**Background**

Households keep foil, cling film, baking paper and bags in long cartons that slide about in drawers or pile up, so the bottom one is hard to reach. A housewares seller wants a free-standing open wire rack that stores these cartons, and small baking pans, on a worktop or in a cupboard. The maker is a wire-goods shop.

**Goals**

- Hold at least nine cartons of the largest size. Any one can be taken out without moving another.
- Also take pans up to 180 mm wide and 80 mm high inside the rack.
- Cartons stored inside the rack must not slip out at the front or rear when nudged.
- Carry 20 N, spread out, on each storage level, with less than 3 mm of sag and no lasting set.
- Stand on a flat worktop with no more than 1 mm of rock.
- Arrive ready to use, with nothing for the buyer to assemble.

**Constraints**

- Cartons are 305 to 320 mm long, 45 to 60 mm square and weigh about 0.4 kg each.
- The rack itself fits a space 400 mm wide, 250 mm deep and 270 mm high.
- Finished mass is under 0.6 kg.
- It lives in a damp kitchen, is wiped with wet cloths and is handled daily: no bare steel and no sharp ends.
- Volume is 100,000 a year.
- Factory cost is at most €2.50, packed.
- There is no money for moulds or press dies. The shop's bending machines cannot bring the two ends of a wire past each other.

## Design

**What the cartons and the cupboard ask for**

A carton is longer than the space is deep, so inside the rack it must lie along the width and go in from a narrow end. Both ends therefore stay open. The largest enclosed object is a pan 180 x 80 mm; three 60 mm cartons side by side also need 180 mm.

The load case is 20 N on every level at once, 60 N in all. The worst place on a shelf is its middle, where a pan puts all its weight.

**1. Two enclosed levels and an open top**

One enclosed level plus the top reaches nine cartons only if the rack is at least 367 mm wide: three inside and six on top, with no place to spare. I use two shelves and an open top.

The shelves' wires are centred 37 and 135 mm above the worktop. The lower level is 94.5 mm clear, and the upper one 91.3 mm under the top rods. The rack is 235 mm high.

**2. Depth set by three cartons**

The uprights are 220 mm apart front to rear, between centres. With wires on their inner sides, 209.6 mm stays clear: three cartons of 60 mm or four of 50. Using the full 250 mm gains no fourth large carton, since two uprights and two guards of 3.5 mm wire leave 236 mm and four cartons need 240.

**3. One saddle-shaped frame**

Two rectangular end frames, tied by the shelves and rods, would use about 200 mm less wire. They need a second closing weld, however, and the jig must hold two loose ends square.

I choose one loop: along the rear bottom, up, forward over one end, down, along the front bottom, and back the same way over the other end. It has eight right-angle bends, stands by itself in the jig and sets the 324 mm between left and right uprights. Its two long bottom rails are the feet.

**4. Shelves with a waist instead of cross wires**

A plain rectangular loop would let cartons fall through. Two cross wires would cure that, but add two pieces and four welds per shelf and use about 200 mm more wire than bending the long sides inward. The cost aim decides for the bent waist.

Each long side steps in by 68.2 mm to a middle straight 207 mm long between its corners. The two straights are 78 mm apart between centres.

- A carton along either guard lies on two steps.
- A pan lies on both middle straights.
- An inner carton lies on one middle straight and one end wire.

The price is a 74.5 mm gap down the middle.

**5. Rods for guards and for the top**

A straight rod runs along each long face, 40 mm above each shelf between centres. The gap below it is 36.5 mm, so it overlaps the top edge of the smallest carton by 8.5 mm.

The top level is two more of the same rod, 180 mm apart, under the frame's end rails. A third waisted shelf would take twice the wire and twelve bends. Five 60 mm cartons lie across the rods, between end rails that stand about 3 mm higher as a low kerb.

**6. One wire, 3.5 mm, for everything**

With 10 N spread on each middle straight, the shelf's sag adds up as follows:

| Source | Sag |
|---|---|
| Middle straight bending | 0.75 mm |
| Steps bending | 0.35 mm |
| Short straights twisting | 0.95 mm |
| Short straights bending | 0.13 mm |
| Sum | 2.2 mm |

Give in the frame brings my estimate to 2.7 mm, still to be tested. Stiffness goes with the fourth power of diameter, so 3.0 mm wire would sag about 4 mm before any give in the frame. Wire of 4.0 mm would bring the rack to 0.65 kg. Of these three, only 3.5 mm suits both limits.

A top rod carries 10 N over 324 mm and would sag 2.9 mm on free ends. The end rails and the uprights, 20 mm away, hold its ends and take off about 1.7 mm; the rails' own bending adds 0.1 mm. That makes about 1.3 mm.

The short straight beside a shelf weld sees 58 MPa of bending and 41 MPa of torsion, or about 91 MPa combined. Low-carbon steel C10C bears that even when softened by welding, as it then yields at about 180 MPa. It also bends and welds easily. Stainless wire would need no coat, but costs several times as much per kilogram.

**7. Closing loops whose ends cannot pass**

Each loop's ends meet and are butt welded. The weld uses up 1.5 mm of wire at each end, so the straight with the seam is bent 3 mm long: 327 mm for the frame's rear rail and 210 mm for a shelf's rear middle straight. The rear of each loop starts 3 mm wider than the front and closes to the same width.

**8. Crossings that sink together**

Crossed wires sink 0.7 mm into each other when resistance welded. The shelves are 214.4 mm wide between centres to allow for it. Before welding, they spring each upright out by 0.7 mm.

**Making the pieces**

- **Frame, one:** 3D wire bender, then butt weld, dressed flush. Every bend has a 6 mm centre-line radius, 4.25 mm inside, which is more than one wire diameter.
- **Shelf, two:** twelve bends in one plane at the same radius, then the same weld. The shortest straight is 45 mm, ample for the bender's grip.
- **Rod, six:** straightened, cut to 329 mm and chamfered 0.5 mm. One length serves guards and top.
- **Coat:** 0.2 to 0.4 mm of dipped vinyl over the welded rack, so that it covers welds and cut ends.
- **Bought in:** coiled wire and vinyl for dipping. There are no fasteners or feet.

**Order of assembly**

1. Bend, butt weld, dress and gauge the three loops; cut the rods.
2. Stand the frame in the jig.
3. Slide both shelves in from one end and make their eight welds.
4. Add the four guards, centred to 0.5 mm, and make eight welds.
5. Weld the two top rods under the end rails, four welds.
6. True the bottom rails on a flat plate.
7. Clean, coat, inspect for bare steel and pack.

**Check against the brief**

| Target | Verdict |
|---|---|
| Nine cartons, each free to take | Met on an open worktop: two along the guards of each shelf and five on top make nine; an inner one on each shelf makes eleven. Missed in a space 270 mm high: 38 mm above the top rods takes no carton, which leaves six at most. Missed too at 400 mm wide: none of these comes out until the rack is moved with the rest |
| Pan 180 x 80 mm | Met: 209 x 91 mm clear at the tighter level, coated |
| No slipping out at front or rear | To be tested: the guard overlaps a 45 mm carton's top edge by 8.5 mm before coating. Set 8 mm higher, it would overlap by only 0.5 mm, which a dented edge can slip past |
| 20 N a level, under 3 mm sag, no set | To be tested: estimated 2.7 mm on a shelf and 1.3 mm on top |
| Rock of 1 mm | To be tested; depends on truing |
| Ready to use | Met: fully welded |
| 400 x 250 x 270 mm | Met: 346 x 224 x 235 mm at the widest, before the seams close |
| Under 0.6 kg | Met: 0.50 kg of steel, 0.52 to 0.54 kg coated |
| No bare steel or sharp ends; damp kitchen | To be tested: coat cover and rust |
| No moulds or press dies; wire ends that cannot pass | Met: bent wire, with butt-welded loops |
| 100,000 a year | Not shown: 20 crossing and three butt welds a rack make 2.3 million a year, and the cross wires that the shelves still need add 0.8 million; machine hours must be worked out |
| €2.50 | Not costed; served by one wire, three shapes and no fasteners, but the cross wires that the shelves still need take back most of what the waist saves |

**Trade-offs and open faults**

- A wrap carton put down the very middle of a shelf, touching neither straight, drops through. An inner 60 mm carton should touch its neighbour and overhang an end wire by about 20 mm. Before release, each shelf needs two short cross wires between its middle straights; they aren't in the model yet.
- When sliding a carton in along a guard, the hand must keep it level until its nose reaches the far step.
- Cartons across the top stick out 48 mm at front and rear, so the rack must stand off a wall and needs 320 mm of depth and 292 mm of height when loaded this way. With the top rods 78 mm apart, like the middle straights, about 1.3 N on a carton's end would tip it (4 N x 39 / 121 mm). They are therefore 180 mm apart: tipping takes 5.1 N (4 N x 90 / 70 mm), more than a second carton's weight, at the price of a 176.5 mm gap between them. A harder push can still tip a carton, and it can fall on someone. This hazard stays open: the seller has yet to name the push to withstand. Top rods 200 mm apart, about the most that this frame allows, would take 6.7 N (4 N x 100 / 60 mm); a harder push needs a deeper frame too.
- Along the width, the top carries a carton only over one rod with an end on an end rail; between the rods it drops through. If the seller wants cartons stored this way, the top needs cross wires too.
- Taking a carton off a shelf needs about 320 mm free beside one end. In a space 400 mm wide, the rack has to be pulled out first, with all its other cartons. The seller must say whether that and six cartons will do there, or allow a larger space.
- There are no diagonals. Only the bends and welds resist sway.

**Open points**

Still to come are the tests of nudging, sag, rock and coat, the costing, the machine hours, the changes to shelves and top, and the seller's answers.

design.py (build123d, millimetres) builds the pieces and their assembly, and ends with product, the parts list, where each made piece names the folder of its shop programs. Its other words: bodies: what moves as one, the first standing still; joins: how the copies of a body hold; order: each copy with the way it comes from, and how far; carries: the load of its use; yearly: how many are made in a year; spec: the ratings, loads, sizes and flows of such a product.

FILE: design.py
"""Three-tier wire wrap organizer: a saddle frame, two waisted shelves and six rods."""
from math import radians, tan

from build123d import *


WIRE = 3.5           # steel core of every piece, under the coat
BEND_R = 6           # centre-line radius of every bend
SET_DOWN = 0.7       # crossed wires sink together at a weld, to a nugget 3 across
UPSET = 1.5          # wire that a loop's butt weld uses up at each end
ROD_SEAT = 0.05      # the rods sink as far, which alters no cut length, and are drawn touching
CHAMFER = 0.5        # rod ends, so that the coat covers them
OVERHANG = 2.5       # a rod's end past the middle of its weld, so that the nugget lies on full wire

WIDTH = 343          # overall, across the shelves as welded
HEIGHT = 235         # overall
SPAN = 324           # left to right upright, between centres
DEPTH = 220          # front to rear upright, between centres: three cartons of 60 fit between the guards

WAIST_L = 207        # middle straights of a shelf
WAIST_W = 78         # between the middle straights
STEP_ANGLE = 82      # bends into and out of the waist

TIERS = 2            # shelves under the top level
SHELF_Z = 37         # counter to the centre of the lowest shelf's wire
TIER_PITCH = 98
GUARD_RISE = 40      # shelf to guard, between centres: overlaps the top edge of a carton of 45 by 8.5
TOP_ROD_W = 180      # between the top rods: a carton across them takes 5 N on its end to tip

SHELF_L = WIDTH - WIRE                    # between centres
SHELF_W = DEPTH - 2 * (WIRE - SET_DOWN)   # shelves and guards lie on the inner side of the uprights
GUARD_Y = DEPTH / 2 - (WIRE - ROD_SEAT)
ROD_L = SPAN + 2 * OVERHANG
FOOT_Z = WIRE / 2
RAIL_Z = HEIGHT - WIRE / 2
TOP_ROD_Z = RAIL_Z - (WIRE - ROD_SEAT)    # under the top rails
SHELF_LEVELS = [SHELF_Z + tier * TIER_PITCH for tier in range(TIERS)]

MATERIAL = "cold-heading steel C10C"


def both_halves(right):
    """The corners on the right, then their mirror images on the left."""
    return right + [(-x, y, z) for x, y, z in reversed(right)]


# The bender can't lap a loop's ends, so the seam's straight is drawn as bent, longer by the upset at each end.
# The butt weld takes that up, and leaves the rear of each loop as wide as its front
def frame_corners():
    x, y = SPAN / 2, DEPTH / 2
    return both_halves([(x + UPSET, y, FOOT_Z), (x, y, RAIL_Z), (x, -y, RAIL_Z), (x, -y, FOOT_Z)])


def shelf_corners():
    step_run = (SHELF_W - WAIST_W) / 2 / tan(radians(STEP_ANGLE))
    quarter = [(WAIST_L / 2, WAIST_W / 2), (WAIST_L / 2 + step_run, SHELF_W / 2), (SHELF_L / 2, SHELF_W / 2)]
    return both_halves([(x + UPSET, y, 0) for x, y in quarter] + [(x, -y, 0) for x, y in reversed(quarter)])


def wire_loop(corners):
    """A closed loop of wire, bent at each corner."""
    # A butt weld, dressed flush, closes it in the frame's rear rail or a shelf's rear middle straight
    with BuildPart() as loop:
        with BuildLine() as centre_line:
            FilletPolyline(*corners, radius=BEND_R, close=True)
        path = centre_line.wire()
        with BuildSketch(Plane(path @ 0, z_dir=path % 0)):
            Circle(WIRE / 2)
        sweep(path=path)
    return loop.part


def make_frame():
    """Two bottom rails, four uprights and two top rails in one saddle-shaped loop."""
    return wire_loop(frame_corners())


def make_shelf():
    """A flat loop whose long sides step inward to carry the cartons."""
    # A carton lies along a guard on two steps, or further in on a middle straight and an end wire.
    return wire_loop(shelf_corners())


def make_rod():
    """A guard on a long face, or a bearer of the top level."""
    # The top takes five cartons of 60 across both bearers, or one along each with an end on a top rail.
    with BuildPart() as rod:
        with BuildSketch(Plane.YZ):
            Circle(WIRE / 2)
        extrude(amount=ROD_L / 2, both=True)
        chamfer(rod.edges().filter_by(GeomType.CIRCLE), CHAMFER)
    return rod.part


if __name__ == "__main__":
    frame, shelf, rod = make_frame(), make_shelf(), make_rod()
    guards = [Pos(0, side * GUARD_Y, z + GUARD_RISE) for z in SHELF_LEVELS for side in (-1, 1)]
    bearers = [Pos(0, side * TOP_ROD_W / 2, TOP_ROD_Z) for side in (-1, 1)]
    assembly = Compound(children=[
        Location() * frame,  # Frame-1
        *[Pos(0, 0, z) * shelf for z in SHELF_LEVELS],  # Shelf
        *[place * rod for place in guards + bearers],  # Rod
    ])

FINISH = "#d4d4d7 paint"
TIER_LOAD = 20              # newtons of cartons on each level
SHELVES = ["Shelf-1", "Shelf-2"]
GUARDS, TOP_RODS = ["Rod-1", "Rod-2", "Rod-3", "Rod-4"], ["Rod-5", "Rod-6"]
FROM_THE_END = {"from": [1, 0, 0], "travel": WIDTH}

product = {
    "name": "Three-tier wire wrap organizer",
    "yearly": 100000,
    "pieces": {
        "Frame": {"folder": "frame", "material": MATERIAL, "finish": FINISH},
        "Shelf": {"folder": "shelf", "material": MATERIAL, "finish": FINISH},
        "Rod": {"folder": "rod", "material": MATERIAL, "finish": FINISH},
    },
    "bodies": {"rack": ["Frame-1"]},
    # Resistance welds wherever two wires cross: four to a shelf, two to a rod.
    # The frame and each shelf are also butt welded to themselves before they go in the jig
    "joins": [[copy, "Frame-1", "weld"] for copy in SHELVES + GUARDS + TOP_RODS],
    "order": [
        {"put": ["Frame-1"]},
        {"put": SHELVES, **FROM_THE_END},    # the legs spring apart by the set-down until the welds are made
        {"put": GUARDS, **FROM_THE_END},
        {"put": TOP_RODS, **FROM_THE_END},
    ],
    "carries": [{"on": level, "newtons": TIER_LOAD} for level in (["Shelf-1"], ["Shelf-2"], TOP_RODS)],
    "spec": {"size": [WIDTH + 2 * UPSET, DEPTH + WIRE, HEIGHT], "grams": 500},
}
